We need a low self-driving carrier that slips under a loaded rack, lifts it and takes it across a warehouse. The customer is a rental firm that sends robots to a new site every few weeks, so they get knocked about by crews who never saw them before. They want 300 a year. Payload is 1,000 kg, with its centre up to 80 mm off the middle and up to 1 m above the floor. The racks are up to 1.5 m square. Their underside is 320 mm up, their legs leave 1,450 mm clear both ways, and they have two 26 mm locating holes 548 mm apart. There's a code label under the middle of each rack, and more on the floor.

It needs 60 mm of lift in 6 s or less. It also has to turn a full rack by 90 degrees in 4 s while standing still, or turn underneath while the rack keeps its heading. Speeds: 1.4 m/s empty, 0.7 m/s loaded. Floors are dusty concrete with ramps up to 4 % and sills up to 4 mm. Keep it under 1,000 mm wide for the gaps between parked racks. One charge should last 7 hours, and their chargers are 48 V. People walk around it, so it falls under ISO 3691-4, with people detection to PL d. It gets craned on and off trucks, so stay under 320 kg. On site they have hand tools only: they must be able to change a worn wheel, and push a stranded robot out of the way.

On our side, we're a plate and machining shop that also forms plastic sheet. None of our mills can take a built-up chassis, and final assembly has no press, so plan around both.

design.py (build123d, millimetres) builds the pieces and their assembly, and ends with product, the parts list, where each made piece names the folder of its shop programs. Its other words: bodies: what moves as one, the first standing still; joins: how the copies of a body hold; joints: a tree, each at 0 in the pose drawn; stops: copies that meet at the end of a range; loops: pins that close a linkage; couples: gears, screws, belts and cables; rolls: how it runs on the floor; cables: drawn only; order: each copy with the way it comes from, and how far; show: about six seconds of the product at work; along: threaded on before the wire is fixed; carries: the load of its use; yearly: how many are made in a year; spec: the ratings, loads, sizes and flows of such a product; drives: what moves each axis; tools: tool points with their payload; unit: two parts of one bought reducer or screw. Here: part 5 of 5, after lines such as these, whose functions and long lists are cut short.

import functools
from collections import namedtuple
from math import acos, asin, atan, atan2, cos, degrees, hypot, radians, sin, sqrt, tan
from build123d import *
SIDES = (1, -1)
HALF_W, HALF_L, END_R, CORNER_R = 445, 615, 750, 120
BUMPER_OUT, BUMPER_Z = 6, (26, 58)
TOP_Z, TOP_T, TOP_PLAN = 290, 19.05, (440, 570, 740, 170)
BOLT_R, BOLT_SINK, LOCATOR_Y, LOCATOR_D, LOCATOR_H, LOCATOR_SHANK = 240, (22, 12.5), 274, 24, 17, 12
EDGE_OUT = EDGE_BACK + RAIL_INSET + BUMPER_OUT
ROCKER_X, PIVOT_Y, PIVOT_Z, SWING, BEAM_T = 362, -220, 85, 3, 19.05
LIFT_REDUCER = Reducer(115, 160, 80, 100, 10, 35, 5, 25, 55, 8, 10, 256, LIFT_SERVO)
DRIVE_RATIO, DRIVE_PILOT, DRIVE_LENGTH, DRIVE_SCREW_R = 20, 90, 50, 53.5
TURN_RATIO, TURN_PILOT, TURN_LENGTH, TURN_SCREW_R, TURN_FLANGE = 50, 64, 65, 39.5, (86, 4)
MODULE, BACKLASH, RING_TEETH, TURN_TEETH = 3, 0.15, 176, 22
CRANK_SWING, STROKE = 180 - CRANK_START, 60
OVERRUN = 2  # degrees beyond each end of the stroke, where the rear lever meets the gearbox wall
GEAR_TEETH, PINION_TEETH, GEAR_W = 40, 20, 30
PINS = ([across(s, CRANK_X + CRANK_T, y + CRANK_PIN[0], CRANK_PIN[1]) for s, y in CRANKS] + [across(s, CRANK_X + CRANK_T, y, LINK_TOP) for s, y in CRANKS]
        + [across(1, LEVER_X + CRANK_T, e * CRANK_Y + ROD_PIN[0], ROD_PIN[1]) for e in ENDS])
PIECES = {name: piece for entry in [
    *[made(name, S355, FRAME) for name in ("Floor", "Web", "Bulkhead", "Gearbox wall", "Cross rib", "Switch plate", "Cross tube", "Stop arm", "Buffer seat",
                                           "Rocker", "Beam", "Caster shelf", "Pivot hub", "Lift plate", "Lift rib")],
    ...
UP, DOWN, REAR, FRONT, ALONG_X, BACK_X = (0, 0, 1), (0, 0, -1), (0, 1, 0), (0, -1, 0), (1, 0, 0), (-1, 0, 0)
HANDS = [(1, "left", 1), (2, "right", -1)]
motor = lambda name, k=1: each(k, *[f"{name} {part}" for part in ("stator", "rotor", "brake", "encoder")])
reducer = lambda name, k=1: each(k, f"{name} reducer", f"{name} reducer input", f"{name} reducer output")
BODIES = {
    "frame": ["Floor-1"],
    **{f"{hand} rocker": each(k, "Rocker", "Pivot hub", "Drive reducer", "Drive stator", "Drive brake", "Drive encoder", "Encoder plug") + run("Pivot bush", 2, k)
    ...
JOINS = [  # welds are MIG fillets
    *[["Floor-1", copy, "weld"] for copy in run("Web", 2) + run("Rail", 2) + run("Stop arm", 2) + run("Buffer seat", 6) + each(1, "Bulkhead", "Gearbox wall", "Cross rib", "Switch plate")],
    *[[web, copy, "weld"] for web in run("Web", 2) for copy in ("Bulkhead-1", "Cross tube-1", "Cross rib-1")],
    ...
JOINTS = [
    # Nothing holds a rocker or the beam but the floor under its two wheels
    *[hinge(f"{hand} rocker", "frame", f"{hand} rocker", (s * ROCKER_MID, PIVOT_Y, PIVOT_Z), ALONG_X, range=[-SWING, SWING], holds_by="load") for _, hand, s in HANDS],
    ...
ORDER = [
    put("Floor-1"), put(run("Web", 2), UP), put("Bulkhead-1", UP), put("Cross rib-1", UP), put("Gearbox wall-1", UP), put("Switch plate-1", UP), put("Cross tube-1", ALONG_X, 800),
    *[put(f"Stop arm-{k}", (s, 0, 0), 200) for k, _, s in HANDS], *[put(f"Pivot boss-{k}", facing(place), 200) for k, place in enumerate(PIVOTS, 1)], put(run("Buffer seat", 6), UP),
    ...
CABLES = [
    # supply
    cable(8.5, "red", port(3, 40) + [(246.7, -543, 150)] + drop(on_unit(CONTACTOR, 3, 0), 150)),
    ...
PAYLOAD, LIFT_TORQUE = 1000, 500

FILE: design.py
product = {
    "name": "Under-rack lifting robot, 1000 kg",
    "yearly": 300,
    "pieces": PIECES,
    "bodies": BODIES,
    "joins": JOINS,
    "joints": JOINTS,
    "loops": [{"between": ["coupling rod", "front crank"], "at": list(PINS[8].position), "axis": list(ALONG_X)}]
    + [{"between": [f"link {k}", "lift frame"], "at": list(PINS[k + 3].position), "axis": list(ALONG_X)} for k in range(1, 5)],
    "stops": [{"joint": f"{hand} rocker", "at": e * SWING, "between": [f"Rocker-{k}", f"Buffer-{2 * k - (e < 0)}"]} for k, hand, _ in HANDS for e in SIDES]
    + [{"joint": "beam", "at": s * SWING, "between": ["Beam-1", f"Buffer-{k + 4}"]} for k, _, s in HANDS]
    + [{"joint": "lift crank", "at": at, "between": ["Lever-2", "Gearbox wall-1"]} for at in (-OVERRUN, CRANK_SWING + OVERRUN)],
    "couples": [
        *[{"follows": f"{hand} rotor", "drive": f"{hand} wheel", "ratio": DRIVE_RATIO, "between": reducer("Drive", k)[1:], "unit": True} for k, hand, _ in HANDS],
        {"follows": "lift pinion", "drive": "lift crank", "ratio": -GEAR_TEETH / PINION_TEETH, "between": ["Lift pinion-1", "Lift gear-1"]},
        {"follows": "lift rotor", "drive": "lift pinion", "ratio": LIFT_REDUCER.ratio, "between": reducer("Lift")[1:], "unit": True},
        {"follows": "turn pinion", "drive": "turntable", "ratio": -RING_TEETH / TURN_TEETH, "between": ["Turn pinion-1", "Slewing ring outer-1"]},
        {"follows": "turn rotor", "drive": "turn pinion", "ratio": TURN_RATIO, "between": reducer("Turn")[1:], "unit": True}],
    "drives": [  # the drives' current limits hold the lift's reducer to 250 Nm (400 peak), and the turntable's to 38 (60 peak, 1.9 kN on its pinion)
        *[{"joint": f"{hand} wheel", "by": motor("Drive", k)[:2], "rated": 60, "peak": 150, "speed": 900, "brake": True} for k, hand, _ in HANDS],
        {"joint": "lift crank", "by": motor("Lift")[:2], "rated": LIFT_TORQUE, "peak": 800, "speed": 35, "brake": True},
        {"joint": "turntable", "by": motor("Turn")[:2], "rated": 300, "peak": 480, "speed": 45, "brake": True}],
    "tools": [{"on": "Top plate-1", "at": [0, 0, TOP_Z], "payload_kg": PAYLOAD}],
    "rolls": {"along": list(FRONT), "wheels": [[f"{hand} wheel", f"Tread-{k}"] for k, hand, _ in HANDS] + [[f"caster {k}", f"Caster wheels-{k}"] for k in range(1, 5)]},
    "carries": [{"on": ["Top plate-1"], "newtons": 9.81 * PAYLOAD}],
    "cables": CABLES,
    "order": ORDER,
    "show": [{"move": {"roll": 500}, "seconds": 1.5}, {"move": {"lift crank": CRANK_SWING}, "seconds": 1.5}, {"move": {"turntable": 180}, "seconds": 2},
             {"move": {"roll": 0}, "seconds": 1.5}, {"move": {"lift crank": 0}, "seconds": 1.5}],
    "spec": {"size": [2 * EDGE_OUT, 2 * (HALF_L + BUMPER_OUT), TOP_Z + LOCATOR_H],
             "grams": 250000,
             "work": [{"drive": "lift crank", "by": "motor", "out": "lift", "travel": STROKE, "newtons": 9.81 * PAYLOAD, "rated": 1000 * LIFT_TORQUE}],
             "volts": 48, "run_hours": 7},
}
